Hand-over after the visit to a contractor that assembles and tests superconducting accelerator magnets. Its own workshop builds its handling gear, and it wants two of these vehicles a year.

They need a battery-electric straddle carrier. It drives over a magnet on its stands, lifts it, carries it through the hall and sets it on a test bench. The driver walks alongside.

**Load.** 37 t: a cylinder 570 mm in diameter and up to 17 m long. Only soft material may touch it, no support may take more than 11 t, and neither end may overhang its last support by more than 3.5 m. Its underside lies 600 mm above the floor on the stands and up to 1.5 m on the benches. The stands need a clear lane of 1.6 m.

**Placing.** Within 1 mm. With the wheels at rest it must correct 80 mm to either side and 1.5° of roll.

**Driving.** 2 km/h laden, 4 km/h empty, and sideways into a row of benches. Guide wires in the floor carry 5 to 10 kHz, and the vehicle must follow them. The floor is flat to 10 mm in 3 m and slopes by 1% at most.

**Limits.** 3.7 m wide, 3.9 m high and 12.5 m long without the load. Own mass 23 t at most, because of the floor.

**Duty.** Indoors, 5 to 35 °C. Ten moves of 200 m each way in a shift, on one charge.

**Safety.** People work on foot all around. It must stop by itself for anyone in its path, whichever way it drives. A proof load of 125% precedes first use.

**Upkeep.** Their own fitters look after it. Batteries and controls must come out without dismantling the vehicle, and spares should be catalogue items.

**Cost.** About €700,000 each to build. No further orders will share any one-off costs.

# The design

**What 37 t does to the floor**

I size for the limit: 37 t plus 23 t is 60 t. The four wheeled corners, batteries included, should weigh about 7 t, so the posts above them carry 53 t, or 13.3 t each. Side shift adds to one corner. With 100 mm of travel and corners 2,580 mm apart, 37 × 100 / 2,580 = 1.4 t moves across.

**Holding a long magnet at four places**

Two slings would take 18.5 t each, and 11 t is allowed, so there are four. On one rigid beam, four slings share by luck. I use two spreaders in line, each 5.58 m long and free to pitch on its own lift station. Each balances its two slings, so each sling carries 9.25 t. The outer slings stand 11.14 m apart, which leaves 2.93 m of overhang on a 17 m magnet.

A spreader is a welded box, 508 mm wide and 400 mm deep in the middle, tapering to 175 mm. Bending at its supports is 90.7 kN × 2.30 m = 209 kN m, over a modulus of about 3,500 cm³: 60 MPa. Webbing bands cradle the load, and polyurethane pads cover their eyes.

**Keeping every wheel on the ground**

Four corners on a stiff frame would leave one nearly unloaded on an uneven floor. So the front posts form a portal that rocks ±1° on a 120 mm pin in the top frame. The price is that the rear corners take all the roll moment. Two links hold the portal upright against braking: 13.8 kN from each pod's pivot × 2,490 / 1,820 = 19 kN each, on rod ends rated 68 kN.

One wheel a corner would carry 15 t. Each corner is instead a pod with one driven wheel and twin load wheels, rocking ±1.2° under its post. The twins share their load through a leg that rocks ±3°.

The post stands 335 mm off the pod's middle. Centred, it would leave about 370 mm beside it for a battery 576 mm long. The offset puts (710 + 335) / 1,420 = 74% of the post's load on the twins. With full side shift and the load's slight bias to the rear, a rear post carries 14.8 t. The twins then take 10.9 t plus 0.9 t of pod, or 5.9 t each, and about 6 t of gear that shifts with the load adds 0.1 t. That is just over their rating of 5.9 t, so mass matters, and I budget 18 t for the vehicle, which gives 5.5 t a wheel.

**Driving, and turning under load**

Rolling resistance at 2% is 60 t × 9.81 × 0.02 = 11.8 kN. Four hub drives of 650 N m on a 203 mm radius give 12.8 kN. A 1% slope asks 5.9 kN more, which the 1,900 N m peak covers. Each 4 kW motor gives 12.7 N m at 3,000 rpm, through 56:1. Four 50 N m brakes give 55 kN at the floor.

Fixed wheels can't enter a bench row sideways, so all eight wheel stations steer by ±120° on slewing bearings. Turning the twins on the spot needs roughly 116 kN × 0.5 × 0.04 m = 2.3 kN m. A 1 kW gear motor of 160:1, with an 18-tooth pinion on a 94-tooth ring, gives 3.05 kN m after losses.

**Lifting 1.5 m under a low ceiling**

A rigid screw with 1.5 m of stroke would stand well above 3.9 m when raised. Wire ropes wind away, so each station has two winches. A hoist is rated 112.5 kN: 90.7 kN of magnet and 22 kN for gear. It hangs on two ropes of two falls, so each fall carries 28 kN and breaks at 140. The drum needs 56 kN × 0.12 m = 6.75 kN m. Through 1,250:1 with 75% efficiency that is 7.2 N m, and the motor gives 9.5.

Ropes let a load swing. At the top of the stroke a coned ram on each hoist docks in a sleeve on the carriage and takes the driving forces. Undocked, the vehicle may only creep.

**The last millimetres**

Each station's carriage runs on four track rollers between rails. A Tr 50 × 8 screw shifts it ±100 mm with 20 kN. Running one hoist against the other rolls the load ±2°, once it has come down 300 mm to free the rams. Front against rear station pitches it, and lengthwise the wheels creep.

**Built from plate and stock sections**

At two a year and €700,000, castings would each need a pattern for a handful of pieces. Frames are sawn S355 hollow sections and cut plate, welded, with one chassis for all four corners. Hoods and skirts are cut and folded sheet. Welding pulls bores out of line, so the pivot bosses are bored and honed afterwards, and the slewing-ring seats are ground afterwards. Pivot pins are 42CrMo4. Hub drives, wheels, winches, slewing bearings, rollers and controllers are bought, which also answers the wish for catalogue spares.

The side beams are 406 × 203 × 16 mm. About 110 kN at 0.53 m from the post gives 58 kN m over 1,900 cm³, or about 30 MPa, so strength doesn't settle their size. Their hollow serves as the cable route.

**Power, cables and people**

A central battery would need a place in the frame and heavy 48 V leads to every corner. Each pod has its own 250 Ah gel battery instead, 48 kWh in all, beside its controllers. Wheel leads drop through the hollow steering axis and twist with it. At the front, cables cross the rocking gap in corrugated conduit; at the rear they rise inside the post. Slack loops follow the carriages.

An antenna beyond each driven wheel, toward the vehicle's nearer end, reads the floor wire. Scanners look out of both ends and both flanks of every pod, and twelve stop buttons drop the contactors, which also closes the brakes. Behind a window like those at the ends, a flank scanner would see only 58° to either side and miss anyone within about 0.6 m of the flank near the pod's ends. So it stands 87 mm out of the skirt, with its axis 15 mm clear, and sees along the whole flank. The wheels' angle chooses which fields are live, because the inner scanners also see the stands.

**Assembly and upkeep**

Bearings, wheels, steering drives, batteries and control panels go into the chassis first. The pods then stand on the floor, the portal and rear legs are lowered in and pinned, and the top frame follows with its rocker pin. The braces are clamped on, then carriages, winches and ropes go in, then spreaders and slings. Hoods, skirts and lids come last.

A loose lid uncovers each battery. With a side skirt off, its two screws are undone from under the deck, and a hoist lifts it out through the hatch. With an end door off, the control units come out one by one.

**Check against the brief**

- Payload 37 t: met for the spreaders, hoists and side beams worked above, the steel of spreaders and side beams at 60 MPa or less of its 355. For the wheels, see mass. Hooks, pins, posts, end beams and portal: to be worked out, then tested. The proof load of 46.25 t asks 8.1 kN m of winches rated 8, 11.6 t of slings rated 10 and, at full side shift, 6.7 t of load wheels rated 5.9: their makers must allow that, or larger ones go in, before it is tested.
- Support load 9.25 t and overhang 2.93 m: met with the magnet centred lengthwise. Soft contact: met, by webbing, rubber and polyurethane.
- Heights: met. The bands travel from 1,980 to 480 mm, and roll is free below 1,680 mm. A magnet on a 1.5 m bench reaches up to 2,070 mm, so there the bands must be unpinned before the vehicle drives on or off.
- Lane: met, 1,850 mm between pods and 1,676 mm between the scanners on their inner flanks.
- Side shift 100 mm and roll 2°: met. Placing to 1 mm: to be tested.
- Speeds: 4 km/h empty is met, with 4.1 at 3,000 rpm. Laden on the level, the rated pull is only 9% above a resistance assumed at 2%, which has to be measured. Laden on a 1% climb the hubs run at 1.4 times their rated torque: to be tested, once their heating is worked out. Sideways: possible, but only at creep, and into a row of benches only once the flank fields are set for it.
- Wire following: to be tested.
- Floor: met. The twins allow 15 mm across their 286 mm, a pod 30 mm over its wheelbase.
- Size 3,485 × 11,360 × 3,490 mm: met, winches, pin heads and flank scanners included.
- Mass: budget 18 t, though the pieces as drawn add up to about 20 t. To be weighed. At 20 t the rear load wheels carry about 5.7 t of their 5.9 t; at 23 t they would be overloaded. That margin is too thin for estimated weights: before release, the frame must lose mass or the wheels gain rating.
- Ten moves: 3.9 MJ each for rolling and lifting is 11 kWh. At 60% efficiency, plus 4 kWh for electronics, that is 22 of 48 kWh: met on paper.
- 5 to 35 °C: not shown. Battery capacity in the cold and heat under the hoods are still to be calculated.
- Stopping for people: met on paper for those on their feet. Anyone lying down is missed, as the scanners look out about 0.55 m above the floor: low scanners or contact edges must be added. Scanners of 5.5 m reach cover the pods' ends and flanks, the 3.7 m from a flank scanner to the vehicle's middle, and the 3.7 m by which a magnet runs past the pods. Sideways, even from 2 km/h, half a second to react takes 0.28 m and the brakes 0.17 m, together 0.45 m, and the flank fields are 0.6 m deep. They stop it for a bench too, so to crab into a row it needs fields that leave out the benches' supports but still guard each pod's flanks: still open, to be set and tested in the hall. When crabbing, the driver must hold a key and the vehicle creeps. The stop itself: to be tested.
- Upkeep: met for batteries and control units. Most drives and wheels are catalogue items.
- Cost: not costed, so the €700,000 stays open until parts and hours are priced. Stock sections, the common chassis and bought drives serve it.

design.py (build123d, millimetres) builds the pieces and their assembly, and ends with product, the parts list, where each made piece names the folder of its shop programs. Its other words: bodies: what moves as one, the first standing still; joins: how the copies of a body hold; joints: a tree, each at 0 in the pose drawn; stops: copies that meet at the end of a range; loops: pins that close a linkage; couples: gears, screws, belts and cables; rolls: how it runs on the floor; cables: drawn only; order: each copy with the way it comes from, and how far; show: about six seconds of the product at work; along: threaded on before the wire is fixed; carries: the load of its use; yearly: how many are made in a year; spec: the ratings, loads, sizes and flows of such a product; drives: what moves each axis; tools: tool points with their payload. Part 1 of 5:

FILE: design.py
"""Battery-electric straddle carrier for accelerator magnets, 37 t. x across, y along (front at -y), z up."""
from contextlib import contextmanager
from functools import cache
from math import acos, asin, atan, atan2, cos, degrees, hypot, pi, radians, sin, sqrt, tan
from typing import NamedTuple

from build123d import *


X, Y, Z = Vector(1, 0, 0), Vector(0, 1, 0), Vector(0, 0, 1)
BOTH = (-1, 1)

# ---- Stock
INCH = 25.4
T2, T3, T5, T6, T10, T13, T16, T19 = 1.9, 3.04, 4.76, 6.35, 9.53, 12.7, 15.88, 19.05
T25, T32, T38, T51, T76, T102, T152 = 25.4, 31.75, 38.1, 50.8, 76.2, 101.6, 152.4
PITCH = {4: 0.7, 6: 1, 8: 1.25, 10: 1.5, 12: 1.75, 16: 2, 18: 1, 20: 2.5, 24: 3, 50: 1.5}
CLEAR = {4: 4.5, 6: 6.6, 8: 9, 10: 11, 12: 13.5, 16: 17.5, 24: 25}
PIN_PLAY, END_PLAY, BUSH_PRESS, LEAD_IN = 0.25, 0.8, 0.08, 1
WELD_GAP = 0.2  # the fitter dresses a cut hole to the boss that is welded into it
WELD_BEVEL, WELD_LAND = 30, 1  # edges of the butts that are welded right through
FACING, PILOT_PLAY = 0.5, 0.04  # ground off a seat after welding; play of a spigot in its bore
SMALL_PIN_D, PIN_HEAD, KEEPER_RIM = 50, 10, 14
PIVOT_SEAT_D, PIVOT_BUSH_L, PIVOT_FLANGE_D, PIVOT_FLANGE = 60, 60, 75, 5  # bushes of the pendulum and pitch pins

# ---- Whole vehicle
PAYLOAD_KG = 37000
POD_X, POD_PITCH = 1290, 7360
FRAME_X = 1315  # posts and side beams
POST_Y = 335  # from the middle of its pod, toward the middle of the vehicle
STATION_Y = 860  # lift station, measured the same way

# ---- Pod shell
POD_W, POD_L, POD_BEVEL = 730, 2370, 140
ROOF_W, ROOF_L, ROOF_BEVEL = 572, 2244, 100
SKIRT_Z, CREASE_Z, ROOF_Z = 35, 690, 1365
SEAM = 2
SKIRT_SEAM_Y, HOOD_SEAM_Y = 465, 300
SKIRT_BEND_R, HOOD_BEND_R = 6, 4
WINDOW_W, WINDOW_H, WINDOW_Z, PANE_LAP, PANE_T = 295, 185, 520, 18, 6
WINDOW_RIM = 12
WINDOW_SCREWS = (WINDOW_W + WINDOW_RIM, WINDOW_H + WINDOW_RIM)
DOOR_TOP_Z, DOOR_JAMB = 1325, 36
STOP_RISE, VENT_RISE, LATCH_RISE = 222, 417, 52  # up the hood's slope from the crease
VENT_Y, VENT_W, VENT_H, VENT_DEEP = 700, 6 * INCH, 7 * INCH, 30
STOP_CUP_D, STOP_CUP_DEEP, LATCH_CUP_D, LATCH_CUP_DEEP, CUP_WALL = 108, 40, 50, 16, 3
KEYPAD, KEYPAD_CUT, KEYPAD_SCREWS, CLINCH_HOLE = 150, 116, 134, 8.7
MAT_W, MAT_L, MAT_Y, MAT_T = 510, 700, -385, 4
POST_GAP_X, POST_GAP_Y = 8, 22
LID_W, LID_LAP = 530, 20
HATCH_W, HATCH_L, HATCH_Y, HAND_SLOT, HAND_SLOT_YS = 440, 894, -343, (120, 30), (-765, 20)

# ---- Pod chassis
DECK_Z = 663
DECK_TOP = DECK_Z + T25
DECK_W = POD_W - 2 * T5
SKIRT_SCREW_Z = DECK_Z + T25 / 2
SKIRT_SCREW_XS, SKIRT_SCREW_YS = (-175, 0, 175), (380, 560)
GIRDER_X, GIRDER_L, GIRDER_H, GIRDER_FLAT, GIRDER_TIP = 215, 1640, 250, 1200, 100
BOGIE_Z, BOGIE_SWING = 800, 1.2
BOGIE_PIN_D, BOGIE_BUSH_D, BOGIE_BOSS_D, BOGIE_BOSS_L, BOGIE_FLANGE = 80, 95, 136, 400, 8
GIRDER_BOSS_X, GIRDER_BOSS_L = BOGIE_BOSS_L / 2 + BOGIE_FLANGE + END_PLAY, 50
FOOT_L, FOOT_X, FOOT_YS = 45, 335, (370, 960)
BATTERY_W, BATTERY_L, BATTERY_H, BATTERY_Y = 410, 576, 610, -190
BATTERY_SCREWS = ((0, -170), (0, 170))
ISOLATOR_Y, ISOLATOR_Z, ISOLATOR_L, ISOLATOR_SCREWS = -60, BATTERY_H - 15, 100, ((-108, 0), (108, 0))  # on a bar across the tray
PANEL_Y, PANEL_W, PANEL_H, PANEL_FOOT, PANEL_SCREW, PANEL_BEND_R = 521, 476, 385, 60, 40, 8
SLOTS = {"large": (-120, 215), "wide": (115, 300), "small": (50, 130), "spare": (170, 130)}
UNITS = {  # slot, width, height, depth, columns and rows of terminals
    "Traction controller": ("large", 200, 260, 100, 8, 1),
    "Steering controller": ("wide", 190, 130, 80, 5, 2),
    "Main contactor": ("small", 90, 140, 80, 3, 3),
    "Lift controller": ("large", 200, 260, 100, 4, 1),
    "Safety node": ("wide", 190, 110, 80, 6, 3),
    "Converter": ("small", 84, 140, 80, 2, 1),
    "Shift controller": ("spare", 100, 140, 80, 3, 1),
    "Vehicle computer": ("spare", 110, 140, 80, 3, 1),
    "Radio receiver": ("spare", 80, 140, 80, 3, 1),
}
TERMINAL_PITCH, BATTERY_POST = (24, 28), (45, -258.5)
SLOT_SCREWS = {"large": (0, 120), "wide": (85, 0), "small": (0, 60), "spare": (0, 60)}
BOARD_W, BOARD_L, BOARD_T, BOARD_HOLES, STANDOFF_L = 70, 100, 1.6, (56, 86), 10
BOARD_PLUG_Y, BOARD_PLUG_H = 41, 10
SCANNER_Y, SCANNER_H, SCANNER_SCREWS = 1018, 185, ((-50, -50), (50, -50))
SCANNER_LEAD_Y = SCANNER_Y + 40
FLANK_X, FLANK_LEAD_X = 305, 298  # the flank scanners stand out of the skirts, to see along them; their leads pass inside the skirt stays

# ---- Steering and wheels
WHEEL_Y, WHEEL_R, TYRE_SEAT_R = 710, 8 * INCH, 175
STEER_SWING, STEER_STOP, STEER_SWITCH = 120, 126, 126  # the ear's edge reaches a switch at 122
MODULE, RING_TEETH, PINION_TEETH, BACKLASH = 5, 94, 18, 0.3
PINION_R, PINION_ANGLE = MODULE * (RING_TEETH + PINION_TEETH) / 2, -60
RING_H, RING_STEP, RING_BORE, RACE_D, RING_IN_PCD, RING_OUT_PCD, RING_BOLTS = 50, 10, 250, 355, 295, 410, 14
RING_Z = DECK_Z + FACING - RING_STEP - RING_H
RING_SEAT, DOWEL_D, DOWEL_L = 370, 12, 40
PINION_BORE, PINION_L, KEY_W, KEY_H, KEY_L, KEY_DEPTH, KEYWAY_TO = 45, 54, 14, 9, 50, 5.5, 26.3  # keyway to DIN 6885
KEY_Z, SHAFT_COLLAR = 27.5, 55
GEARBOX_PCD, GEARBOX_CLOCK, GEARBOX_SPIGOT, GEARBOX_L, STEER_MOTOR_L = 140, PINION_ANGLE + 45, 90, 170, 262
FORK_D, FORK_EAR_W, FORK_EAR_R, STOP_R = 450, 40, 290, 274
FORK_T = T25 - FACING
FORK_Z = RING_Z - FORK_T
FORK_RISE = FORK_Z - WHEEL_R
DRIVE_WHEEL_W, DRIVE_LEG_X, HUB_PCD, RIM_PCD, MOTOR_D = 220, 125, 246, 296, 200
HUB_SEAT_R, HUB_FACE = 145, DRIVE_LEG_X + FACING
PHASE_SOCKETS, BRAKE_SOCKET, ENCODER_SOCKET, SOCKET_R = ((228, -16), (228, 0), (228, 16)), (285, 20), (263, -20), 95  # along the axle and across it
GUSSET_Y, LEG_CABLE_Z, SWITCH_L = 80, 480, 110
ANTENNA_Y, ANTENNA_Z, ANTENNA_SCREW = 212, 75, 14
AXLE_D, AXLE_SEAL_D, AXLE_SEAT_D, AXLE_THREAD_D, AXLE_NUT_L = 80, 70, 60, 55, 13
LOAD_WHEEL_X, LOAD_WHEEL_W = 63, 160
TAPER_D, TAPER_T, TAPER_XS = 110, 23.75, (83, 193)  # bearing 30212; backs of the two cones
AXLE_END, AXLE_FLANGE_D, AXLE_FLANGE, AXLE_PCD, CUP_PRESS = 209, 140, 10, 115, 0.04
LOAD_LEG_W, LOAD_LEG_Z, LOAD_LEG_TOP = 8 * INCH, 115, 470
PENDULUM_Z, PENDULUM_SWING = 318, 3
PENDULUM_GAP = LOAD_LEG_W + 2 * (PIVOT_FLANGE + END_PLAY)

# ---- Top frame
SIDE_W, SIDE_H, SIDE_Z = 8 * INCH, 16 * INCH, 3240
SIDE_FRONT, SIDE_REAR = -110, 7250
SIDE_UNDER, SIDE_INNER = SIDE_Z - SIDE_H / 2, FRAME_X - SIDE_W / 2
CROSS_H, CROSS_Z, END_W, CROSS_W, CHANNEL_R = 12 * INCH, 3290, 7 * INCH, 6 * INCH, 22
CROSS_UNDER = CROSS_Z - CROSS_H / 2
CABLE_HOLE, LOOM_HOLE, LEAD_HOLE, HAND_HOLE = 40, 54, 70, 90
CABLE_EXIT_Y, CABLE_EXIT_Z = -240, 3370  # from the middle of a lift station
BUS_CONDUIT_D, BUS_CONDUIT_L, BUS_CONDUIT_Y, BUS_CONDUIT_Z, BUS_CLIP_X = 28, 940, 525, 3100, 455
LAMP_SCREWS = (108, 196)

# ---- Posts, portal and braces
POST_W, POST_D, POST_Z = 8 * INCH, 12 * INCH, 930
POST_FRONT, POST_BACK = POST_Y - POST_D / 2, POST_Y + POST_D / 2
BOGIE_LUG_X, BOGIE_LUG_L = 80, 300
KNEE_Z, KNEE_ANGLE = 2400, 55
PORTAL_W, PORTAL_L = 8 * INCH, 2240
PORTAL_Y = POST_FRONT + PORTAL_W / 2
ROCKER_SWING, ROCKER_PIN_D, ROCKER_PIN_L, ROCKER_BUSH_D, ROCKER_FLANGE = 1, 120, 590, 136, 12
BEAM_BOSS_D, PORTAL_BOSS_D, ROCKER_PAD_X, ROCKER_NIPPLE = 160, 174, 900, 82
CAP_D, CAP_T, CAP_PCD, CAP_SPIGOT, CAP_BOSS, CAP_PAIR = 222, 12, 190, 50, 6, 56
DUCT_W, DUCT_D, DUCT_Z, DUCT_TOP, CONDUIT_L = 4 * INCH, 3 * INCH, 1335, 2690, 308
DUCT_Y, CONDUIT_THREAD = POST_FRONT - DUCT_D / 2, 50
V_SIZE, V_POST_Y, V_TOP_Y, V_ANGLE, V_STRUT_Z = 8 * INCH, 1165, 2290, 30, 2625
V_FOOT_Y, V_FOOT_L, V_FOOT_W, V_FOOT_H, V_FOOT_R = 1310, 660, 260, 145, 12  # it clears the pod's roof with rocker and bogie both on their stops
CLAMP_W, CLAMP_L, ROD_X, ROD_PITCH, ROD_L = 320, 290, 130, 70, 490
V_TOP = SIDE_UNDER - T32
LINK_Z, LINK_YS, LINK_EYE, LINK_LUG = 1470, (POST_BACK + 85, 1350), 60, 85
# Rod end size 25 to ISO 12240-4
ROD_END_D = 25  # bore in the ball (H7)
ROD_END_TH = 24  # thread
ROD_END_PITCH = 2  # thread pitch
ROD_END_B = 31  # ball width
ROD_END_C = 22  # eye width
ROD_END_HEAD = 60  # eye diameter
ROD_END_BALL = 42.86  # ball diameter
ROD_END_H = 94  # ball's centre to the end of the stud
ROD_END_TL = 57  # thread length
LINK_GAP, LINK_SHIM, LINK_PIN_L, LINK_PIN_THREAD = 33.4, 1, 65, 27  # shoulder screw to ISO 7379
V_FOOT_TOP = LINK_Z + LINK_LUG + T10
REAR_POST_Y = POD_PITCH - POST_Y
REAR_KNEE_Z, REAR_KNEE_ANGLE, REAR_BRACE_Y, REAR_BRACE_ANGLE = 2635, 45, 6210, 32
HEAD_PLATE_Y, HEAD_BOLT_X, HEAD_BOLT_YS = 5940, 45, (5975, 6640, 7215)
REAR_BOLTS, POST_INLET_Z = (380, 200), 1275
REAR_TOP = SIDE_UNDER - T25
COLUMN_X, COLUMN_Y, COLUMN_D, COLUMN_ZS, SENSOR_Z = 1200, 530, 2.5 * INCH, (1540, 2770), 2670
JUNCTION_AT, JUNCTION_SCREW, COIL_L = 600, 50, 730
SADDLE_X, SADDLE_Z = FRAME_X - 58, 1392

# ---- Side shift
BAY = STATION_Y - POST_BACK - 90  # half the clear length between a station's cross beams
REAR_STATION_Y = POD_PITCH - POST_BACK - BAY
SHIFT = 100
RAIL_W, RAIL_H, RAIL_L, RAIL_Z = 2 * INCH, 1.5 * INCH, 2060, 3172
ROLLER_D, ROLLER_W, ROLLER_X = 130, 40, 850
ROLLER_Z = RAIL_Z + RAIL_H + ROLLER_D / 2
KEEPER_GAP, SIDE_GAP, GIB_PLAY = 2, 4, 0.2  # the gib screws take up the side gap
CARRIAGE_Y, CARRIAGE_Z, CARRIAGE_TOP = BAY - RAIL_W - SIDE_GAP, 3176, 3345
CARRIAGE_GAP = 2 * (CARRIAGE_Y - T51)
GIB_X, GIB_Z, GIB_L = 775, 3198, 70
BUFFER_L, OVERRUN = 50, 5
CARRIAGE_X = SIDE_INNER - SHIFT - OVERRUN - BUFFER_L
SHIFT_Z, SHIFT_MOTOR_X, SHIFT_NUT_X, SHIFT_SCREW_D, SHIFT_SCREW_L = 3236, 85, -290, 50, 535
SHIFT_BOLTS, SHIFT_NUT_BOLTS, BRIDGE_X, BRIDGE_BOLT = (150, 60), (88, 50), 25, 45
RACE_FIT = 0.02  # a g6 pin in a bearing's bore
RACE_BACK, RACE_W, ROLLER_HEAD, ROLLER_CAP_T, ROLLER_CAP_SPIGOT = 5, 47, 8, 4, 10
SHIFT_SOCKET = (200, 85)  # along the motor, and out from its axis

# ---- Lift
# Each of the four hoists carries 112.5 kN on two ropes of two falls: 28 kN a fall against 140 kN breaking load, 6.8 kN m at the
# drum and 7.2 N m at the motor, which gives 9.5. The bands come down from 1980 to 480 above the floor.
LIFT_X, STROKE, ROLL_SWING, PITCH_SWING = 660, 1500, 2, 3
ROPE_D, ROPE_Y, ROPE_PITCH, ROPE_TURNS, ROPE_START = 12, 80, 13, 6.5, 8  # the stroke takes four turns
SHEAVE_R, SHEAVE_W, SHEAVE_Z, SHEAVE_RACE_D, SHEAVE_RACE_W = 108, 44, 2856, 70, 2 * ROPE_Y - T102  # radii are to the rope's centre
DRUM_R, DRUM_L, DRUM_Z = 120, 200, 3350
DRUM_X = SHEAVE_R + DRUM_R
WINCH_L, WINCH_YS, WINCH_FOOT, WINCH_BOLTS = 280, (108, 156), 22, (240, CARRIAGE_GAP + T51)
WORM_Y, WORM_Z, MOTOR_FACE = 126, 3413, DRUM_X - WINCH_L / 2 - 12
MOTOR_BOX_Y, MOTOR_BOX_X, MOTOR_SOCKET_X, MOTOR_SOCKET_ZS = 104, 95, 160, (13, -18)  # from the motor's axis and face
ANCHOR_XS, CELL_H, CELL_FOOT, CELL_SCREWS, SWAGE_L, TERMINAL_L = (-180, 70), 40, 12, ((0, -36), (0, 36)), 100, 190
SLEEVE_D, SLEEVE_Z, SLEEVE_L = 7 * INCH, 3045, 200
COLLAR_W, COLLAR_L, COLLAR_Z = 190, 200, 3005
COLLAR_R = 60  # the ropes pass these corners as the spreader rolls and sways
RAM_D, RAM_BORE, RAM_L, RAM_CONE, RAM_TIP, UNDOCKED = 152, 4 * INCH, 260, 60, 112, 300
GIMBAL_Z, GIMBAL_W, GIMBAL_H, THRUST_SHIM = 2935, 256, 8.5 * INCH, 1.2
TOWER_GAP, SHEAVE_WELL = 148, (196, 220)
BLOCK_W, BLOCK_Z, TOWER_TOP, COVER_BOLTS = 320, 2625, 2985, (103, 256)
BLOCK_TOP = BLOCK_Z + T152
TRUNNION_Y, TRUNNION_D, TRUNNION_L, SHAFT_D, SHAFT_PLAY = 405, 4.5 * INCH, 304, 3.25 * INCH, 0.8
TRUNNION_Z = BLOCK_TOP + TRUNNION_D / 2
SHAFT_WASHER_D = 100  # smaller than its sleeve, so that it passes the knees at full shift and pitch
BLOCK_L = 2 * TRUNNION_Y + TRUNNION_D
GUARD_H, BALANCE_W, BALANCE_L = 700, 300, 120
BALANCE_Y = 2 * BLOCK_W * GUARD_H * T10 * (BLOCK_L / 2 + T6 + T10 / 2) / (BALANCE_W * BALANCE_L * T25)  # its moment matches the two guards'

# ---- Spreaders and their slinging gear
SPREADER_L, SPREADER_W, SPREADER_H, NOSE_H, SPREADER_Z, SPREADER_FLAT = 5580, 508, 400, 175, 2630, 490
SPREADER_TILTS = (1.2, 0.4)
EYE_D, EYE_WALL, EYE_L = 2.5 * INCH, 9 / 16 * INCH, 5 * INCH
FORK_GAP = EYE_L + 2 * END_PLAY
HANGER_Y = SPREADER_L / 2 - T19 - FORK_GAP / 2
NOSE_Y = SPREADER_L / 2 - 2 * T19 - FORK_GAP
NOSE_SLOPE = atan((SPREADER_H - NOSE_H) / (NOSE_Y - SPREADER_FLAT))
DIAPHRAGM_YS = (SPREADER_FLAT + 5, 1200, 1900)  # the first backs the weld between crown and slope
CROSSHEAD_R = 62
HANGER_PIN, HOOK_PIN, BAND_PIN = Vector(398, CROSSHEAD_R), Vector(375, -320), Vector(294, -493)  # across, and up from the spreader's underside
HOOK_EYE_R, HOOK_BACK, HOOK_THROAT = 36, 15, -8
BAND_SAG, LINING_T, SLING_SWING = 155, 6, 20
BAND_R = (BAND_PIN.X**2 + BAND_SAG**2) / (2 * BAND_SAG)
BAND_ARC = 2 * degrees(asin(BAND_PIN.X / BAND_R))
BAND_W, BAND_T, THIMBLE_D, LINING_ARC = 120, 13, 52, BAND_ARC - 18
EYE_PAD_R = HOOK_EYE_R + 10  # keeps the hooks' noses off the load
HOOK_PIN_D, HOOK_HOLE, HOOK_PIN_HEAD, HANDLE_D, HANDLE_L = 34.4, 35, 26, 9 / 16 * INCH, 160
HOOK_GRIP = FORK_GAP + 2 * T19
HOOK_PIN_HEAD_D, HOOK_PIN_L, HANDLE_REACH, HANDLE_HOLE, LINCH_Z = 42, HOOK_GRIP + 16, 138, 14.5, -HOOK_GRIP - 6
CHAIN_SCREW, CHAIN_DROP = Vector(325, 18), 225
SPARE_PINS = ((-140, -380, -1), (30, -580, 1))  # on the front right pod: place of the head, and the way it points


def polar(r, angle):
    return r * cos(radians(angle)), r * sin(radians(angle))


def ring_of(d, count, start=0):
    return [polar(d / 2, start + 360 * k / count) for k in range(count)]


def ring_bolts(pcd):
    return ring_of(pcd, RING_BOLTS)


def ring_dowels(pcd):
    return ring_of(pcd, 2, 180 / RING_BOLTS)


def corners(w, h):
    return [(i * w / 2, j * h / 2) for i in BOTH for j in BOTH]


def spot(x=0, y=0, z=0, up=Z, along=None):
    """A place whose own z points along `up`; its own y is upright if `up` is level."""
    if along is None:
        along = X if abs(up.Z) > 0.99 else Z.cross(up)
    return Plane((x, y, z), x_dir=along, z_dir=up).location


def facet(origin, outward, setback):
    """The outer face of the hood that rises from `origin` and leans in by `setback`."""
    return Plane(origin, x_dir=Z.cross(outward), z_dir=outward * (ROOF_Z - CREASE_Z) + Z * setback)


SIDE_FACE = facet((POD_W / 2, 0, CREASE_Z), X, (POD_W - ROOF_W) / 2)
END_FACE = facet((0, -POD_L / 2, CREASE_Z), -Y, (POD_L - ROOF_L) / 2)
BEVEL_SETBACK = ((POD_W + POD_L - ROOF_W - ROOF_L) / 2 - POD_BEVEL + ROOF_BEVEL) / sqrt(2)
BEVEL_FACES = {s: facet((s * (POD_W - POD_BEVEL) / 2, (POD_BEVEL - POD_L) / 2, CREASE_Z), (X * s - Y).normalized(), BEVEL_SETBACK) for s in BOTH}
WHEEL_PLACES = (Pos(0, -WHEEL_Y), Rot(0, 0, 180) * Pos(0, -WHEEL_Y))  # driven wheel, load wheels


# ---- Cutting list
class Bar(NamedTuple):
    """A length of stock along z; its ends are mitred about y."""
    section: dict
    length: float
    start: float = 0
    end: float = 0


def hollow(w, h, wall):
    return {"type": "box", "w": w, "h": h, "wall": wall, "r": 2 * wall}


def flat(w, h):
    return {"type": "rect", "w": w, "h": h}


def tube(d, wall):
    return {"type": "tube", "d": d, "wall": wall}


def rod(d):
    return {"type": "round", "d": d}


KNEE_ROOT_Z = KNEE_Z + POST_D / 2 / cos(radians(KNEE_ANGLE))
POST_TOP = KNEE_Z + (POST_D - T10) / cos(radians(KNEE_ANGLE)) - POST_W / 2 * tan(radians(KNEE_ANGLE))
REAR_KNEE_ROOT_Z = REAR_KNEE_Z + POST_W / 2 / cos(radians(REAR_KNEE_ANGLE))
REAR_BRACE_RUN = POD_PITCH - POST_BACK - REAR_BRACE_Y
V_ROOT_Y = V_TOP_Y - (V_TOP - V_FOOT_TOP) * tan(radians(V_ANGLE))

SIDE_BEAM_FRONT = Bar(hollow(SIDE_W, SIDE_H, T16), V_TOP_Y - SIDE_FRONT)  # spliced under the second clamp
SIDE_BEAM_REAR = Bar(hollow(SIDE_W, SIDE_H, T16), SIDE_REAR - V_TOP_Y)
FRONT_CROSS_BEAM = Bar(hollow(8 * INCH, CROSS_H, T10), 2 * SIDE_INNER)
REAR_CROSS_BEAM = Bar(hollow(CROSS_W, CROSS_H, T13), 2 * SIDE_INNER)
REAR_BEAM = Bar(hollow(POST_D, CROSS_H, T16), 2 * (SIDE_INNER - T19 - T3))
RAIL = Bar(flat(RAIL_W, RAIL_H), RAIL_L)
FRONT_POST = Bar(hollow(POST_W, POST_D, T16), POST_TOP - POST_Z, end=-KNEE_ANGLE)
FRONT_KNEE = Bar(hollow(POST_D, PORTAL_W, T16), (CROSS_UNDER - KNEE_ROOT_Z) / sin(radians(KNEE_ANGLE)), KNEE_ANGLE, KNEE_ANGLE - 90)
REAR_POST = Bar(hollow(POST_W, POST_D, T16), REAR_TOP - POST_Z)
REAR_KNEE = Bar(hollow(POST_W, 10 * INCH, T13), (CROSS_UNDER - REAR_KNEE_ROOT_Z) / sin(radians(REAR_KNEE_ANGLE)), REAR_KNEE_ANGLE, REAR_KNEE_ANGLE - 90)
REAR_BRACE = Bar(hollow(POST_D, CROSS_W, T13), REAR_BRACE_RUN / sin(radians(REAR_BRACE_ANGLE)), 90 - REAR_BRACE_ANGLE, -REAR_BRACE_ANGLE)
CABLE_DUCT = Bar(hollow(DUCT_W, DUCT_D, T6), DUCT_TOP - DUCT_Z)
V_POST = Bar(hollow(V_SIZE, V_SIZE, T13), V_TOP - V_FOOT_TOP)
V_DIAGONAL = Bar(hollow(V_SIZE, V_SIZE, T13), (V_TOP - V_FOOT_TOP) / cos(radians(V_ANGLE)), -V_ANGLE, -V_ANGLE)
V_STRUT = Bar(hollow(10 * INCH, CROSS_W, T10), V_ROOT_Y + (V_STRUT_Z - V_FOOT_TOP) * tan(radians(V_ANGLE)) - V_SIZE / 2 / cos(radians(V_ANGLE)) - V_POST_Y - V_SIZE / 2, end=V_ANGLE)
LINK_BAR = Bar(rod(2 * INCH), LINK_YS[1] - LINK_YS[0] - 2 * LINK_EYE)
SENSOR_COLUMN = Bar(rod(COLUMN_D), COLUMN_ZS[1] - COLUMN_ZS[0])
VENT_FRAME = Bar(hollow(VENT_W, VENT_H, T5), VENT_DEEP)
HOOD_FOOT = Bar(flat(INCH, 1.5 * INCH), FOOT_L, end=-degrees(asin(SIDE_FACE.z_dir.Z)))
DOOR_LUG = Bar(flat(T13, 1.5 * INCH), 80, start=degrees(asin(-END_FACE.z_dir.Z)))
LATCH_LUG = Bar(flat(T13, 1.5 * INCH), 80, start=degrees(asin(-BEVEL_FACES[1].z_dir.Z)))
LID_RIB = Bar(flat(INCH, T6), HATCH_L - 10, -15, 15)  # its sloping ends lead the lid into the hatch
SKIRT_STAY = Bar(flat(T51, T19), 615)  # backs the skirts at their seam
BOGIE_PAD = Bar(flat(2 * INCH, T13), 280)
ROCKER_PAD = Bar(flat(3 * INCH, 4 * INCH), 100)
STEERING_STOP = Bar(flat(T38, INCH), DECK_Z - FORK_Z)
ANTENNA_ARM = Bar(flat(2 * INCH, T13), FORK_Z - ANTENNA_Z + 20)
LOAD_LEG = Bar(flat(T76, LOAD_LEG_W), LOAD_LEG_TOP - LOAD_LEG_Z)
PENDULUM_STOP = Bar(flat(INCH, T38), PENDULUM_GAP)
LIFT_SLEEVE = Bar(tube(SLEEVE_D, T10), SLEEVE_L)
GIMBAL_BLOCK = Bar(flat(T102, GIMBAL_H), GIMBAL_W)
PITCH_STOP = Bar(flat(T19, INCH), 25)
CENTRE_POINTER = Bar(flat(T16, T13), 110)
CROSS_MEMBER = Bar(hollow(CROSS_W, 15 * INCH, T10), LIFT_X - BLOCK_W / 2 - T25 - SPREADER_W / 2)
SHAFT_RISE = TRUNNION_Z - SPREADER_Z - CROSS_MEMBER.section["h"] / 2
CROSS_SHAFT = Bar(rod(SHAFT_D), 2 * LIFT_X + BLOCK_W - 1)
PIN_HANDLE = Bar(rod(HANDLE_D), HANDLE_L)
EYE = Bar(tube(EYE_D, EYE_WALL), EYE_L)
HANGER_STRAP = Bar(flat(T16, EYE_L), (HANGER_PIN - HOOK_PIN).length - EYE_D)


# ---- Features that many pieces share
BASE = (Align.CENTER, Align.CENTER, Align.MIN)
HANGING = (Align.CENTER, Align.CENTER, Align.MAX)


def sawn(bar):
    s = bar.section
    with BuildPart() as piece:
        with BuildSketch(Plane.XY.offset(-400)):
            if s["type"] == "box":
                RectangleRounded(s["w"], s["h"], s["r"])
                RectangleRounded(s["w"] - 2 * s["wall"], s["h"] - 2 * s["wall"], s["r"] - s["wall"], mode=Mode.SUBTRACT)
            elif s["type"] == "rect":
                Rectangle(s["w"], s["h"])
            else:
                Circle(s["d"] / 2)
                if "wall" in s:
                    Circle(s["d"] / 2 - s["wall"], mode=Mode.SUBTRACT)
        extrude(amount=bar.length + 800)
        split(bisect_by=Plane((0, 0, 0), z_dir=(-tan(radians(bar.start)), 0, 1)), keep=Keep.TOP)
        split(bisect_by=Plane((0, 0, bar.length), z_dir=(-tan(radians(bar.end)), 0, 1)), keep=Keep.BOTTOM)
    return piece.part


def outline(*points):
    """A polygon that faces +z, whichever way round its corners are given."""
    area = sum(a[0] * b[1] - a[1] * b[0] for a, b in zip(points, points[1:] + points[:1]))
    return Polygon(*(points if area > 0 else points[::-1]), align=None)


def plate(w, h, t, corner=0, holes=()):
    """A rectangular plate on z = 0; holes are (diameter, [(x, y), ...])."""
    with BuildPart() as piece:
        with BuildSketch():
            RectangleRounded(w, h, corner) if corner else Rectangle(w, h)
            for d, points in holes:
                pierce(d, points)
        extrude(amount=t)
    return piece.part


def turned(*points, edge=0.0):
    """A solid about z from (radius, z) corners; its outside corners get a lead-in chamfer."""
    with BuildPart() as piece:
        with BuildSketch(Plane.XZ) as section:
            face = outline(*points).face()
            outside = [v for v in section.vertices() if v.X > 0 and sum(face.is_inside((v.X + i, v.Y + j, 0)) for i, j in corners(0.02, 0.02)) == 1] if edge else []
            if outside:
                chamfer(outside, edge)
        revolve(axis=Axis.Z)
    return piece.part


def pierce(d, points):
    with Locations(*points):
        Circle(d / 2, mode=Mode.SUBTRACT)


def drill(d, depth, places):
    with Locations(*places):
        Cylinder(d / 2, depth, align=HANGING, mode=Mode.SUBTRACT)


def lead_in(d, places):
    with Locations(*places):
        Cone(d / 2, d / 2 + LEAD_IN, LEAD_IN, align=HANGING, mode=Mode.SUBTRACT)


def tap(d, depth, places, pitch=None):
    """A blind thread, with the tapping drill three pitches deeper."""
    pitch = pitch or PITCH[d]
    core, floor = (d - pitch) / 2, -depth - 3 * pitch
    tool = turned((0, 0), (d / 2, 0), (d / 2, -depth), (core, -depth), (core, floor), (0, floor - 0.6 * core))
    with Locations(*places):
        add(tool, mode=Mode.SUBTRACT)


def weld_bevel(root, outward, up):
    """Cuts an end face back for a V weld, from the line through `root`."""
    split(bisect_by=Plane(root, z_dir=outward + up * tan(radians(WELD_BEVEL))), keep=Keep.BOTTOM)


def block(w, d, h, x=0, y=0, z=0, mode=Mode.ADD):
    with Locations((x, y, z)):
        Box(w, d, h, align=BASE, mode=mode)


def gear_outline(teeth, phase=0):
    """Involute teeth of 20 degrees; the first is centred on `phase`."""
    pitch_r = MODULE * teeth / 2
    base, root, tip = pitch_r * cos(radians(20)), pitch_r - 1.25 * MODULE, pitch_r + MODULE
    involute = lambda r: tan(acos(base / r)) - acos(base / r)
    half = lambda r: degrees((pi * MODULE / 2 - BACKLASH) / (2 * pitch_r) + involute(pitch_r) - involute(max(r, base)))
    low = max(base, root)
    with BuildLine(mode=Mode.PRIVATE) as tooth:
        for s in BOTH:
            ThreePointArc(*[polar(r, s * half(r)) for r in (low, (low + 2 * pitch_r + tip) / 4, tip)])
            if low > root:
                Line(polar(root, s * half(root)), polar(low, s * half(low)))
        Line(polar(tip, -half(tip)), polar(tip, half(tip)))
        Line(polar(root, half(root)), polar(root, 360 / teeth - half(root)))
    return Face(Wire([edge.rotate(Axis.Z, phase + 360 * k / teeth) for k in range(teeth) for edge in tooth.wire().edges()]))


def channel(w, h, t, r, length):
    """A bent channel along x: its back lies on z = 0 and its legs rise."""
    with BuildPart() as piece:
        with BuildSketch(Plane.YZ):
            with Locations((0, h)):
                RectangleRounded(w, 2 * h, r + t)
                RectangleRounded(w - 2 * t, 2 * (h - t), r, mode=Mode.SUBTRACT)
        extrude(amount=length / 2, both=True)
        split(bisect_by=Plane.XY.offset(h), keep=Keep.BOTTOM)
    return piece.part


def angle(a, b, t, r, length):
    """A bent angle along x, its outside corner on that axis: leg a along y, leg b along z."""
    with BuildPart() as piece:
        with BuildSketch(Plane.YZ):
            with Locations((a, b)):
                RectangleRounded(2 * a, 2 * b, r + t)
                RectangleRounded(2 * (a - t), 2 * (b - t), r, mode=Mode.SUBTRACT)
            Rectangle(a, b, align=Align.MIN, mode=Mode.INTERSECT)
        extrude(amount=length / 2, both=True)
    return piece.part


def flanged_pin(d, length):
    """Its flange bears on z = 0 and takes one keeper screw."""
    r, rim = (d - PIN_PLAY) / 2, d / 2 + KEEPER_RIM + 10
    with BuildPart() as pin:
        add(turned((0, PIN_HEAD), (rim, PIN_HEAD), (rim, 0), (r, 0), (r, -length), (0, -length), edge=1))
        drill(CLEAR[8], PIN_HEAD, [(d / 2 + KEEPER_RIM, 0, PIN_HEAD)])
    return pin.part


def flanged_bush(bore, seat, length, flange_d, flange_t):
    r = (seat + BUSH_PRESS) / 2
    return turned((bore / 2, flange_t), (flange_d / 2, flange_t), (flange_d / 2, 0), (r, 0), (r, -length), (bore / 2, -length), edge=1)


def make_pivot_bush():
    return flanged_bush(SMALL_PIN_D, PIVOT_SEAT_D, PIVOT_BUSH_L - PIVOT_FLANGE, PIVOT_FLANGE_D, PIVOT_FLANGE)


def boss(d, bore, length):
    """A thick tube on z = 0."""
    return turned((bore / 2, 0), (d / 2, 0), (d / 2, length), (bore / 2, length), edge=1)


def greased_boss(d, bore, length, nipple_z):
    """Grease goes in between its two bushes."""
    with BuildPart() as piece:
        add(boss(d, bore, length))
        drill(6, d / 2, [spot(d / 2, 0, nipple_z, X)])
    return piece.part


def ribs(d, depth, pitch, z0, z1):
    """The corners of a ribbed outside."""
    count = round((z1 - z0) / pitch)
    return [(d / 2 - depth * (1 - k % 2), z0 + k * (z1 - z0) / (2 * count)) for k in range(2 * count + 1)]


# ---- Pod shell
def octagon(w, length, bevel, inset=0.0, radius=0.0):
    with BuildSketch() as plan:
        Rectangle(w - 2 * inset, length - 2 * inset)
        chamfer(plan.vertices(), bevel - inset * (2 - sqrt(2)))
        if radius:
            fillet(plan.vertices(), radius)
    return plan.sketch


@cache
def hood_skin():
    """The tapered upper shell in one piece; panels, headers and doors are cut from it."""
    solids = []
    for inset in (0, T3):
        with BuildPart() as body:
            block(POD_W + 10, POD_L + 10, ROOF_Z - CREASE_Z, z=CREASE_Z)
            for face in (SIDE_FACE, END_FACE, *BEVEL_FACES.values()):
                for turn in (0, 180):
                    split(bisect_by=Plane(Rot(0, 0, turn) * face.location).offset(-inset), keep=Keep.BOTTOM)
            fillet(body.edges().group_by(Axis.Z)[1], HOOD_BEND_R + T3 - inset)
        solids.append(body.part)
    with BuildPart() as skin:
        add(solids[0])
        add(solids[1], mode=Mode.SUBTRACT)
        split(bisect_by=Plane.XY.offset(ROOF_Z - T3), keep=Keep.BOTTOM)
    return skin.part


def door_edge(s, gap):
    """The cut, square to a bevel, between a corner panel and the door; it faces the panel."""
    foot = Vector(s * POD_W / 2, POD_BEVEL - POD_L / 2, CREASE_Z)
    head = Vector(s * ROOF_W / 2, ROOF_BEVEL - ROOF_L / 2, ROOF_Z)
    return Plane(foot, z_dir=(head - foot).cross(BEVEL_FACES[s].z_dir) * s).offset(-DOOR_JAMB - gap)


def hood_corner(vent, mirrored=False):
    with BuildPart() as panel:
        add(hood_skin())
        split(bisect_by=Plane.YZ)
        split(bisect_by=Plane.XZ.offset(HOOD_SEAM_Y + SEAM / 2))
        split(bisect_by=door_edge(1, 0))
        if vent:
            with BuildSketch(SIDE_FACE), Locations((-VENT_Y, VENT_RISE)):
                RectangleRounded(VENT_W - 2 * T5, VENT_H - 2 * T5, T5)
            extrude(amount=10, both=True, mode=Mode.SUBTRACT)
        if mirrored:
            mirror(about=Plane.YZ, mode=Mode.REPLACE)
    return panel.part


def make_vent_panel_left():
    return hood_corner(vent=True)


def make_vent_panel_right():
    return hood_corner(vent=True, mirrored=True)


def make_plain_panel_left():
    return hood_corner(vent=False)


def make_plain_panel_right():
    return hood_corner(vent=False, mirrored=True)


def make_middle_panel():
    with BuildPart() as panel:
        add(hood_skin())
        block(POD_W, 2 * HOOD_SEAM_Y - SEAM, ROOF_Z, x=POD_W / 2, mode=Mode.INTERSECT)
    return panel.part


def make_keypad_panel():
    with BuildPart() as panel:
        add(make_middle_panel())
        with BuildSketch(SIDE_FACE):
            with Locations((0, VENT_RISE)):
                RectangleRounded(KEYPAD_CUT, KEYPAD_CUT, 4)
        extrude(amount=10, both=True, mode=Mode.SUBTRACT)
        drill(STOP_CUP_D + WELD_GAP, 10, [SIDE_FACE.location * Pos(0, STOP_RISE, 1)])
        drill(CLINCH_HOLE, 10, [SIDE_FACE.location * Pos(s * KEYPAD_SCREWS / 2, VENT_RISE, 1) for s in BOTH])
    return panel.part


def hood_end(gap, z, keep):
    with BuildPart() as end:
        add(hood_skin())
        split(bisect_by=Plane.XZ.offset(VENT_Y))
        for s in BOTH:
            split(bisect_by=door_edge(s, gap), keep=Keep.BOTTOM)
        split(bisect_by=Plane.XY.offset(z), keep=keep)
    return end.part


def make_door_header():
    return hood_end(0.25, DOOR_TOP_Z + SEAM, Keep.TOP)


def make_door():
    with BuildPart() as door:
        add(hood_end(SEAM, DOOR_TOP_Z, Keep.BOTTOM))
        drill(STOP_CUP_D + WELD_GAP, 10, [END_FACE.location * Pos(0, STOP_RISE, 1)])
        drill(CLEAR[10], 10, [END_FACE.location * Pos(0, LATCH_RISE, 1)])
        drill(LATCH_CUP_D + WELD_GAP, 10, [face.location * Pos(0, LATCH_RISE, 1) for face in BEVEL_FACES.values()])
    return door.part


def post_gap():
    """The post passes through roof and lid with room to rock."""
    front, back = POST_FRONT - DUCT_D - POST_GAP_Y, POST_BACK + POST_GAP_Y
    with Locations((FRAME_X - POD_X, (front + back) / 2)):
        RectangleRounded(POST_W + 2 * POST_GAP_X, back - front, 20, mode=Mode.SUBTRACT)


def roof(keep):
    """The roof parts at the post; the battery lifts out through its hatch."""
    with BuildPart() as sheet:
        with BuildSketch():
            add(octagon(ROOF_W, ROOF_L, ROOF_BEVEL, radius=HOOD_BEND_R + T3))
            post_gap()
            with Locations((0, HATCH_Y)):
                Rectangle(HATCH_W, HATCH_L, mode=Mode.SUBTRACT)
        extrude(amount=T3)
        split(bisect_by=Plane((0, HOOD_SEAM_Y + keep * SEAM / 2, 0), z_dir=Y * keep))
    return sheet.part


def make_outer_roof():
    return roof(-1)


def make_inner_roof():
    return roof(1)


def make_battery_lid():
    """It weighs 16 kg with its ribs and mat. The hand slots also vent the top of the pod."""
    with BuildPart() as lid:
        with BuildSketch():
            with Locations((0, HATCH_Y)):
                RectangleRounded(LID_W, HATCH_L + 2 * LID_LAP, 15)
            post_gap()
            with Locations(*[(0, y) for y in HAND_SLOT_YS]):
                SlotOverall(*HAND_SLOT, mode=Mode.SUBTRACT)
        extrude(amount=T3)
    return lid.part


def make_lid_rib():
    return sawn(LID_RIB)


def make_roof_mat():
    return plate(MAT_W, MAT_L, MAT_T, 10)


def nose_screws():
    """Where an end skirt is screwed to the deck's end and bevels."""
    bevels = [spot(s * (POD_W - POD_BEVEL) / 2, (POD_BEVEL - POD_L) / 2, SKIRT_SCREW_Z, (X * s - Y).normalized()) for s in BOTH]
    return [spot(x, -POD_L / 2, SKIRT_SCREW_Z, -Y) for x in SKIRT_SCREW_XS] + bevels


def make_end_skirt():
    with BuildPart() as skirt:
        with BuildSketch(Plane.XY.offset(SKIRT_Z)):
            add(octagon(POD_W, POD_L, POD_BEVEL, 0, SKIRT_BEND_R + T5))
            add(octagon(POD_W, POD_L, POD_BEVEL, T5, SKIRT_BEND_R), mode=Mode.SUBTRACT)
        extrude(amount=CREASE_Z - SEAM - SKIRT_Z)
        split(bisect_by=Plane.XZ.offset(SKIRT_SEAM_Y + SEAM / 2))
        with BuildSketch(Plane.XZ.offset(POD_L / 2)):
            with Locations((0, WINDOW_Z)):
                RectangleRounded(WINDOW_W, WINDOW_H, 5)
                with Locations(*corners(*WINDOW_SCREWS)):
                    Circle(2)
        extrude(amount=-T5, mode=Mode.SUBTRACT)
        drill(CLEAR[8], T5, nose_screws())
        drill(CLEAR[8], T5, [spot(s * POD_W / 2, -SKIRT_SCREW_YS[1], SKIRT_SCREW_Z, X * s) for s in BOTH])
    return skirt.part


def make_side_skirt():
    with BuildPart() as skirt:
        with BuildSketch():
            Rectangle(2 * SKIRT_SEAM_Y - SEAM, CREASE_Z - SEAM - SKIRT_Z, align=(Align.CENTER, Align.MIN))
            with Locations((0, WINDOW_Z - SKIRT_Z)):
                RectangleRounded(165, SCANNER_H + 10, 12, mode=Mode.SUBTRACT)  # the skirt comes off over the flank scanner
            pierce(CLEAR[8], [(s * SKIRT_SCREW_YS[0], SKIRT_SCREW_Z - SKIRT_Z) for s in BOTH])
        extrude(amount=T5)
    return skirt.part


def make_window_pane():
    return plate(WINDOW_W + 2 * PANE_LAP, WINDOW_H + 2 * PANE_LAP, PANE_T, 8)


def make_window_frame():
    with BuildPart() as frame:
        with BuildSketch():
            RectangleRounded(WINDOW_W + 2 * WINDOW_RIM, WINDOW_H + 2 * WINDOW_RIM, 4)
            RectangleRounded(WINDOW_W, WINDOW_H, 5, mode=Mode.SUBTRACT)
            pierce(CLEAR[4], corners(*WINDOW_SCREWS))
        extrude(amount=T2)
    return frame.part


def make_vent_frame():
    return sawn(VENT_FRAME)


def make_vent_grille():
    with BuildPart() as grille:
        with BuildSketch():
            RectangleRounded(VENT_W, VENT_H, 2 * T5)
            with GridLocations(0, 18, 1, 8):
                Rectangle(VENT_W - 32, 7, mode=Mode.SUBTRACT)
        extrude(amount=T3)
    return grille.part


def cup(d, floor_d, deep, hole):
    """A recess that is welded flush into a panel."""
    return turned((d / 2, 0), (d / 2, -8), (floor_d / 2 + CUP_WALL, -deep), (hole / 2, -deep), (hole / 2, CUP_WALL - deep), (floor_d / 2, CUP_WALL - deep), (d / 2 - CUP_WALL, 0))


def make_stop_cup():
    return cup(STOP_CUP_D, 80, STOP_CUP_DEEP, 22.3)  # panel hole to IEC 60947-5-1


def make_latch_cup():
    return cup(LATCH_CUP_D, 36, LATCH_CUP_DEEP, CLEAR[10])


def make_hood_foot():
    with BuildPart() as foot:
        add(sawn(HOOD_FOOT))
        drill(10, INCH, [spot(INCH / 2, 0, FOOT_X - foot_root(), X)])
    return foot.part


def foot_root():
    """Where a hood foot begins, so that its mitred end lies on the panel's inside."""
    n = SIDE_FACE.z_dir
    return POD_W / 2 - (T3 + (DECK_TOP + INCH / 2 - CREASE_Z) * n.Z) / n.X - FOOT_L


def lug_root(face, depth):
    """How far up the slope of `face` a lug at that depth behind it meets the deck."""
    return (DECK_TOP - CREASE_Z + (depth + T13 / 2) * face.z_dir.Z) / face.y_dir.Z


def lug(bar, face, depth):
    with BuildPart() as piece:
        add(sawn(bar))
        drill(10, T13, [spot(T13 / 2, 0, LATCH_RISE - lug_root(face, depth), X)])
    return piece.part


def make_door_lug():
    return lug(DOOR_LUG, END_FACE, T3)


def make_latch_lug():
    return lug(LATCH_LUG, BEVEL_FACES[1], LATCH_CUP_DEEP)


# ---- Pod chassis and forks
def make_deck():
    with BuildPart() as deck:
        with BuildSketch():
            add(octagon(POD_W, POD_L, POD_BEVEL, T5, 2 * SKIRT_BEND_R))
            with Locations(*WHEEL_PLACES):
                Circle(60, mode=Mode.SUBTRACT)  # the wheel's leads drop through here
                pierce(CLEAR[16], ring_bolts(RING_IN_PCD))
                pierce(DOWEL_D, ring_dowels(RING_IN_PCD))  # with the gearbox's bore they fix the gears' centre distance
                pierce(18, [polar(STOP_R, 90 + s * STEER_SWITCH) for s in BOTH])
                pierce(CABLE_HOLE, [(0, WHEEL_Y - SCANNER_LEAD_Y)])  # the scanners' leads
                with Locations(polar(PINION_R, PINION_ANGLE)):
                    Circle(GEARBOX_SPIGOT / 2, mode=Mode.SUBTRACT)
                    pierce(10, ring_of(GEARBOX_PCD, 4, GEARBOX_CLOCK))
            pierce(CLEAR[10], [p for y in FOOT_YS for p in corners(2 * FOOT_X, 2 * y)])
            pierce(CLEAR[12], [(x, BATTERY_Y + y) for x, y in BATTERY_SCREWS])
        extrude(amount=T25)
        tap(8, 20, [spot(s * DECK_W / 2, e * y, T25 / 2, X * s) for s in BOTH for e in BOTH for y in SKIRT_SCREW_YS])
        tap(8, 20, [Rot(0, 0, turn) * Pos(0, 0, -DECK_Z) * place * Pos(0, 0, -T5) for turn in (0, 180) for place in nose_screws()])
        lead_in(GEARBOX_SPIGOT, [place * Pos(*polar(PINION_R, PINION_ANGLE), T25) for place in WHEEL_PLACES])
        for e in BOTH:
            block(RING_SEAT, RING_SEAT, FACING, y=e * WHEEL_Y, mode=Mode.SUBTRACT)  # ground, as the deck is too large for the mill
    return deck.part


def make_girder():
    with BuildPart() as girder:
        with BuildSketch():
            outline((-GIRDER_L / 2, 0), (GIRDER_L / 2, 0), (GIRDER_L / 2, GIRDER_TIP), (GIRDER_FLAT / 2, GIRDER_H), (-GIRDER_FLAT / 2, GIRDER_H), (-GIRDER_L / 2, GIRDER_TIP))
            pierce(BOGIE_BOSS_D + WELD_GAP, [(POST_Y, BOGIE_Z - DECK_TOP)])
        extrude(amount=T19)
        tap(8, 22, [spot(e * (PANEL_Y + PANEL_SCREW), GIRDER_H, T19 / 2, Y) for e in BOTH])
    return girder.part


def make_girder_boss():
    with BuildPart() as piece:
        add(boss(BOGIE_BOSS_D, BOGIE_PIN_D, GIRDER_BOSS_L))
        tap(8, 16, [(BOGIE_PIN_D / 2 + KEEPER_RIM, 0, GIRDER_BOSS_L)])
    return piece.part


def make_skirt_stay():
    return sawn(SKIRT_STAY)


def make_bogie_pad():
    return sawn(BOGIE_PAD)


def make_bogie_pin():
    return flanged_pin(BOGIE_PIN_D, 2 * (GIRDER_BOSS_X + GIRDER_BOSS_L))


def make_scanner_plate():
    with BuildPart() as piece:
        with BuildSketch():
            with Locations((0, DECK_Z - WINDOW_Z)):
                Rectangle(150, 220, align=(Align.CENTER, Align.MAX))
            pierce(CLEAR[8], SCANNER_SCREWS)
        extrude(amount=T10)
    return piece.part


def slot_screws(slot):
    (x, y), (dx, dy) = SLOTS[slot], SLOT_SCREWS[slot]
    return [(x + s * dx, y + s * dy) for s in BOTH]


def board_screws():
    return [(SLOTS["spare"][0] + x, SLOTS["spare"][1] + y) for x, y in corners(*BOARD_HOLES)]


def make_control_panel():
    with BuildPart() as panel:
        add(angle(PANEL_H, PANEL_FOOT, T6, PANEL_BEND_R, PANEL_W))
        drill(6, T6, [(x, y, T6) for slot in SLOTS for x, y in slot_screws(slot)])
        drill(4, T6, [(x, y, T6) for x, y in board_screws()])
        drill(CLEAR[8], T6, [spot(s * (GIRDER_X + T19 / 2), T6, PANEL_SCREW, Y) for s in BOTH])
    return panel.part


def make_steering_stop():
    return sawn(STEERING_STOP)


def make_pinion_blank():
    with BuildPart() as blank:
        add(washer(MODULE * (PINION_TEETH + 2), PINION_L, PINION_BORE))
        lead_in(PINION_BORE, [spot(up=-Z), spot(z=PINION_L)])
    return blank.part


def make_pinion():
    with BuildPart() as pinion:
        with BuildSketch() as teeth:
            add(gear_outline(PINION_TEETH))
            fillet(teeth.vertices().sort_by_distance((0, 0, 0))[:2 * PINION_TEETH], 0.53 * MODULE)
            Circle(PINION_BORE / 2, mode=Mode.SUBTRACT)
            Rectangle(KEYWAY_TO, KEY_W, align=(Align.MIN, Align.CENTER), mode=Mode.SUBTRACT)
        extrude(amount=PINION_L, dir=Z)
        lead_in(PINION_BORE, [spot(up=-Z), spot(z=PINION_L)])
    return pinion.part


def make_fork_plate():
    with BuildPart() as piece:
        with BuildSketch():
            Circle(FORK_D / 2)
            Rectangle(FORK_EAR_W, FORK_EAR_R, align=(Align.CENTER, Align.MIN))  # the ear meets the switches, then the stops
            Circle(LEAD_HOLE / 2, mode=Mode.SUBTRACT)
            pierce(CLEAR[16], ring_bolts(RING_OUT_PCD))
            pierce(DOWEL_D, ring_dowels(RING_OUT_PCD))
        extrude(amount=FORK_T)
    return piece.part

def make_drive_leg():
    with BuildPart() as leg:
        with BuildSketch():
            Circle(HUB_SEAT_R)
            outline((-HUB_SEAT_R, 0), (HUB_SEAT_R, 0), (120, FORK_RISE), (-120, FORK_RISE))
            Circle(MOTOR_D / 2, mode=Mode.SUBTRACT)
            pierce(LEAD_HOLE, [(0, LEG_CABLE_Z - WHEEL_R)])
            pierce(CLEAR[16], ring_of(HUB_PCD, 6))
        extrude(amount=T38)
        block(4 * HUB_SEAT_R, 4 * HUB_SEAT_R, FACING, y=-HUB_SEAT_R, mode=Mode.SUBTRACT)
        lead_in(MOTOR_D, [spot(z=FACING, up=-Z), spot(z=T38)])
    return leg.part


def make_fork_gusset():
    with BuildPart() as gusset:
        with BuildSketch():
            outline((0, 0), (-230, 0), (-230, -15), (-15, -150), (0, -150))
        extrude(amount=T19)
    return gusset.part


def make_antenna_arm():
    with BuildPart() as arm:
        add(sawn(ANTENNA_ARM))
        drill(6, T13, [spot(s * ANTENNA_SCREW, -T13 / 2, ANTENNA_ARM.length - FORK_Z + ANTENNA_Z, -Y) for s in BOTH])
    return arm.part


def make_fork_cheek():
    top = FORK_Z - PENDULUM_Z
    with BuildPart() as cheek:
        with BuildSketch():
            Circle(48)
            outline(*[(s * x, z) for s in BOTH for x, z in ((48, 0), (48, 65), (100, 150), (100, top))[::s]])
            Circle(SMALL_PIN_D / 2, mode=Mode.SUBTRACT)
        extrude(amount=T51)
        lead_in(SMALL_PIN_D, [(0, 0, T51)])
        tap(8, 16, [(0, SMALL_PIN_D / 2 + KEEPER_RIM, T51)])
    return cheek.part


def make_pendulum_stop():
    return sawn(PENDULUM_STOP)


def make_pendulum_pin():
    return flanged_pin(SMALL_PIN_D, PENDULUM_GAP + 2 * T51)


def make_load_leg():
    """It rocks on a pin across the axle, so that the twin wheels share their load."""
    axle = spot(T76 / 2, 0, WHEEL_R - LOAD_LEG_Z, X)
    mouths = [spot(0, e * LOAD_LEG_W / 2, PENDULUM_Z - LOAD_LEG_Z, Y * e) for e in BOTH]
    with BuildPart() as leg:
        add(sawn(LOAD_LEG))
        drill(AXLE_D, T76, [axle])
        lead_in(AXLE_D, [axle])
        tap(12, 20, [axle * Pos(x, y) for x, y in ring_of(AXLE_PCD, 4, 45)])
        drill(PIVOT_SEAT_D, LOAD_LEG_W, mouths[:1])
        lead_in(PIVOT_SEAT_D, mouths)
    return leg.part


def make_load_axle():
    def stub(s):
        return [(AXLE_SEAL_D / 2, s * TAPER_XS[0]), (AXLE_SEAT_D / 2 - 0.01, s * TAPER_XS[0]), (AXLE_SEAT_D / 2 - 0.01, s * (TAPER_XS[1] - 5)), (AXLE_THREAD_D / 2, s * (TAPER_XS[1] - 5)), (AXLE_THREAD_D / 2, s * AXLE_END), (0, s * AXLE_END)]
    seat, face = (AXLE_D + BUSH_PRESS) / 2, T76 / 2 + AXLE_FLANGE
    middle = [(AXLE_SEAL_D / 2, -T76 / 2), (seat, -T76 / 2), (seat, T76 / 2), (AXLE_FLANGE_D / 2, T76 / 2), (AXLE_FLANGE_D / 2, face), (AXLE_SEAL_D / 2, face)]
    with BuildPart() as axle:
        add(turned(*stub(-1)[::-1], *middle, *stub(1), edge=1))
        drill(CLEAR[12], AXLE_FLANGE, [(x, y, face) for x, y in ring_of(AXLE_PCD, 4, 45)])
    return axle.part


# ---- Bought parts of the pods
def make_slewing_inner_ring():
    r = RACE_D / 2 - 0.05
    with BuildPart() as ring:
        add(turned((RING_BORE / 2, RING_STEP), (r, RING_STEP), (r, 20), (r + 10, 30), (r, 40), (r, RING_STEP + RING_H), (RING_BORE / 2, RING_STEP + RING_H)))
        drill(16, RING_H, [(x, y, RING_STEP + RING_H) for x, y in ring_bolts(RING_IN_PCD)])
        drill(DOWEL_D, RING_H, [(x, y, RING_STEP + RING_H) for x, y in ring_dowels(RING_IN_PCD)])
    return ring.part


def make_slewing_gear_ring():
    r = RACE_D / 2
    with BuildPart() as ring:
        extrude(gear_outline(RING_TEETH, PINION_ANGLE + 180 / RING_TEETH), amount=RING_H, dir=Z)
        add(turned((0, 0), (r, 0), (r, 20), (r + 10, 30), (r, 40), (r, RING_H), (0, RING_H)), mode=Mode.SUBTRACT)
        drill(16, RING_H, [(x, y, RING_H) for x, y in ring_bolts(RING_OUT_PCD)])
        drill(DOWEL_D, RING_H, [(x, y, RING_H) for x, y in ring_dowels(RING_OUT_PCD)])
    return ring.part


def make_ring_dowel():
    return turned((0, 0), (DOWEL_D / 2, 0), (DOWEL_D / 2, DOWEL_L), (0, DOWEL_L), edge=0.5)


def make_steering_gearbox():
    r, spigot = SHAFT_COLLAR / 2 + 0.05, (GEARBOX_SPIGOT - PILOT_PLAY) / 2
    with BuildPart() as case:
        add(turned((r, -8), (spigot, -8), (spigot, 0), (82, 0), (82, 14), (56, 14), (56, GEARBOX_L), (0, GEARBOX_L), (0, GEARBOX_L - 10), (r, GEARBOX_L - 10)))
        drill(CLEAR[10], 14, [(x, y, 14) for x, y in ring_of(GEARBOX_PCD, 4, GEARBOX_CLOCK)])
    return case.part


def make_steering_motor():
    """Motor, brake, encoder and keyed socket, one above the other."""
    return turned((0, 0), (54, 0), (54, 160), (48, 160), (48, 205), (30, 205), (30, 240), (13, 240), (13, STEER_MOTOR_L), (0, STEER_MOTOR_L), edge=3)


def make_steering_shaft():
    top = DECK_TOP - RING_Z + GEARBOX_L - 10.05
    with BuildPart() as shaft:
        add(turned((0, 1), (PINION_BORE / 2 - 0.01, 1), (PINION_BORE / 2 - 0.01, PINION_L), (SHAFT_COLLAR / 2, PINION_L), (SHAFT_COLLAR / 2, top), (0, top), edge=0.5))
        with BuildSketch(Plane.YZ.offset(PINION_BORE / 2 - KEY_DEPTH)), Locations((0, KEY_Z)):
            SlotOverall(KEY_L, KEY_W, rotation=90)
        extrude(amount=KEY_H, mode=Mode.SUBTRACT)
        drill(10, 30, [spot(0, 0, 1, -Z)])
    return shaft.part


def make_pinion_key():
    with BuildPart() as key:
        with BuildSketch():
            SlotOverall(KEY_L, KEY_W, rotation=90)
        extrude(amount=KEY_H)
    return key.part


def washer(d, t, hole):
    with BuildPart() as piece:
        with BuildSketch():
            Circle(d / 2)
            Circle(hole / 2, mode=Mode.SUBTRACT)
        extrude(amount=t)
    return piece.part


def make_pinion_washer():
    return washer(PINION_BORE + 17, T6, CLEAR[10])


def make_limit_switch():
    return turned((0, 0), (9, 0), (9, 95), (6, 95), (6, SWITCH_L), (0, SWITCH_L))


def make_hub_gear_case():
    r = (MOTOR_D - PILOT_PLAY) / 2
    with BuildPart() as case:
        add(turned((15.05, -40), (112, -40), (112, HUB_FACE - 22), (140, HUB_FACE - 22), (140, HUB_FACE), (r, HUB_FACE), (r, 20), (15.05, 20)))
        drill(16, 22, [(x, y, HUB_FACE) for x, y in ring_of(HUB_PCD, 6)])
    return case.part


def make_hub_drum():
    with BuildPart() as drum:
        add(turned((0, -95), (125, -95), (135, -85), (135, -10), (161, -10), (161, 10), (135, 10), (135, 80), (112.05, 80), (112.05, -40.05), (15.5, -40.05), (15.5, -80), (0, -80)))
        drill(12, 20, [(x, y, 10) for x, y in ring_of(RIM_PCD, 6)])
    return drum.part


def hub_sockets(d, root, sockets):
    """Keyed sockets; they stay inside the motor's diameter, which passes through the leg."""
    with Locations(*[spot(across, root, along, Y) for along, across in sockets]):
        Cylinder(d / 2, SOCKET_R - root, align=BASE)


def make_traction_stator():
    r = (MOTOR_D - PILOT_PLAY) / 2
    with BuildPart() as stator:
        add(turned((15.05, 20), (r, 20), (r, 253), (r - 2, 255), (15.05, 255), (15.05, 240), (56, 240), (56, 35), (15.05, 35)))
        block(MOTOR_D, 50, 50, y=r, z=205, mode=Mode.SUBTRACT)
        hub_sockets(14, 70, PHASE_SOCKETS)
    return stator.part


def make_traction_rotor():
    return turned((0, -79), (15, -79), (15, 35.05), (55.5, 35.05), (55.5, 239.95), (15, 239.95), (15, 330), (0, 330))
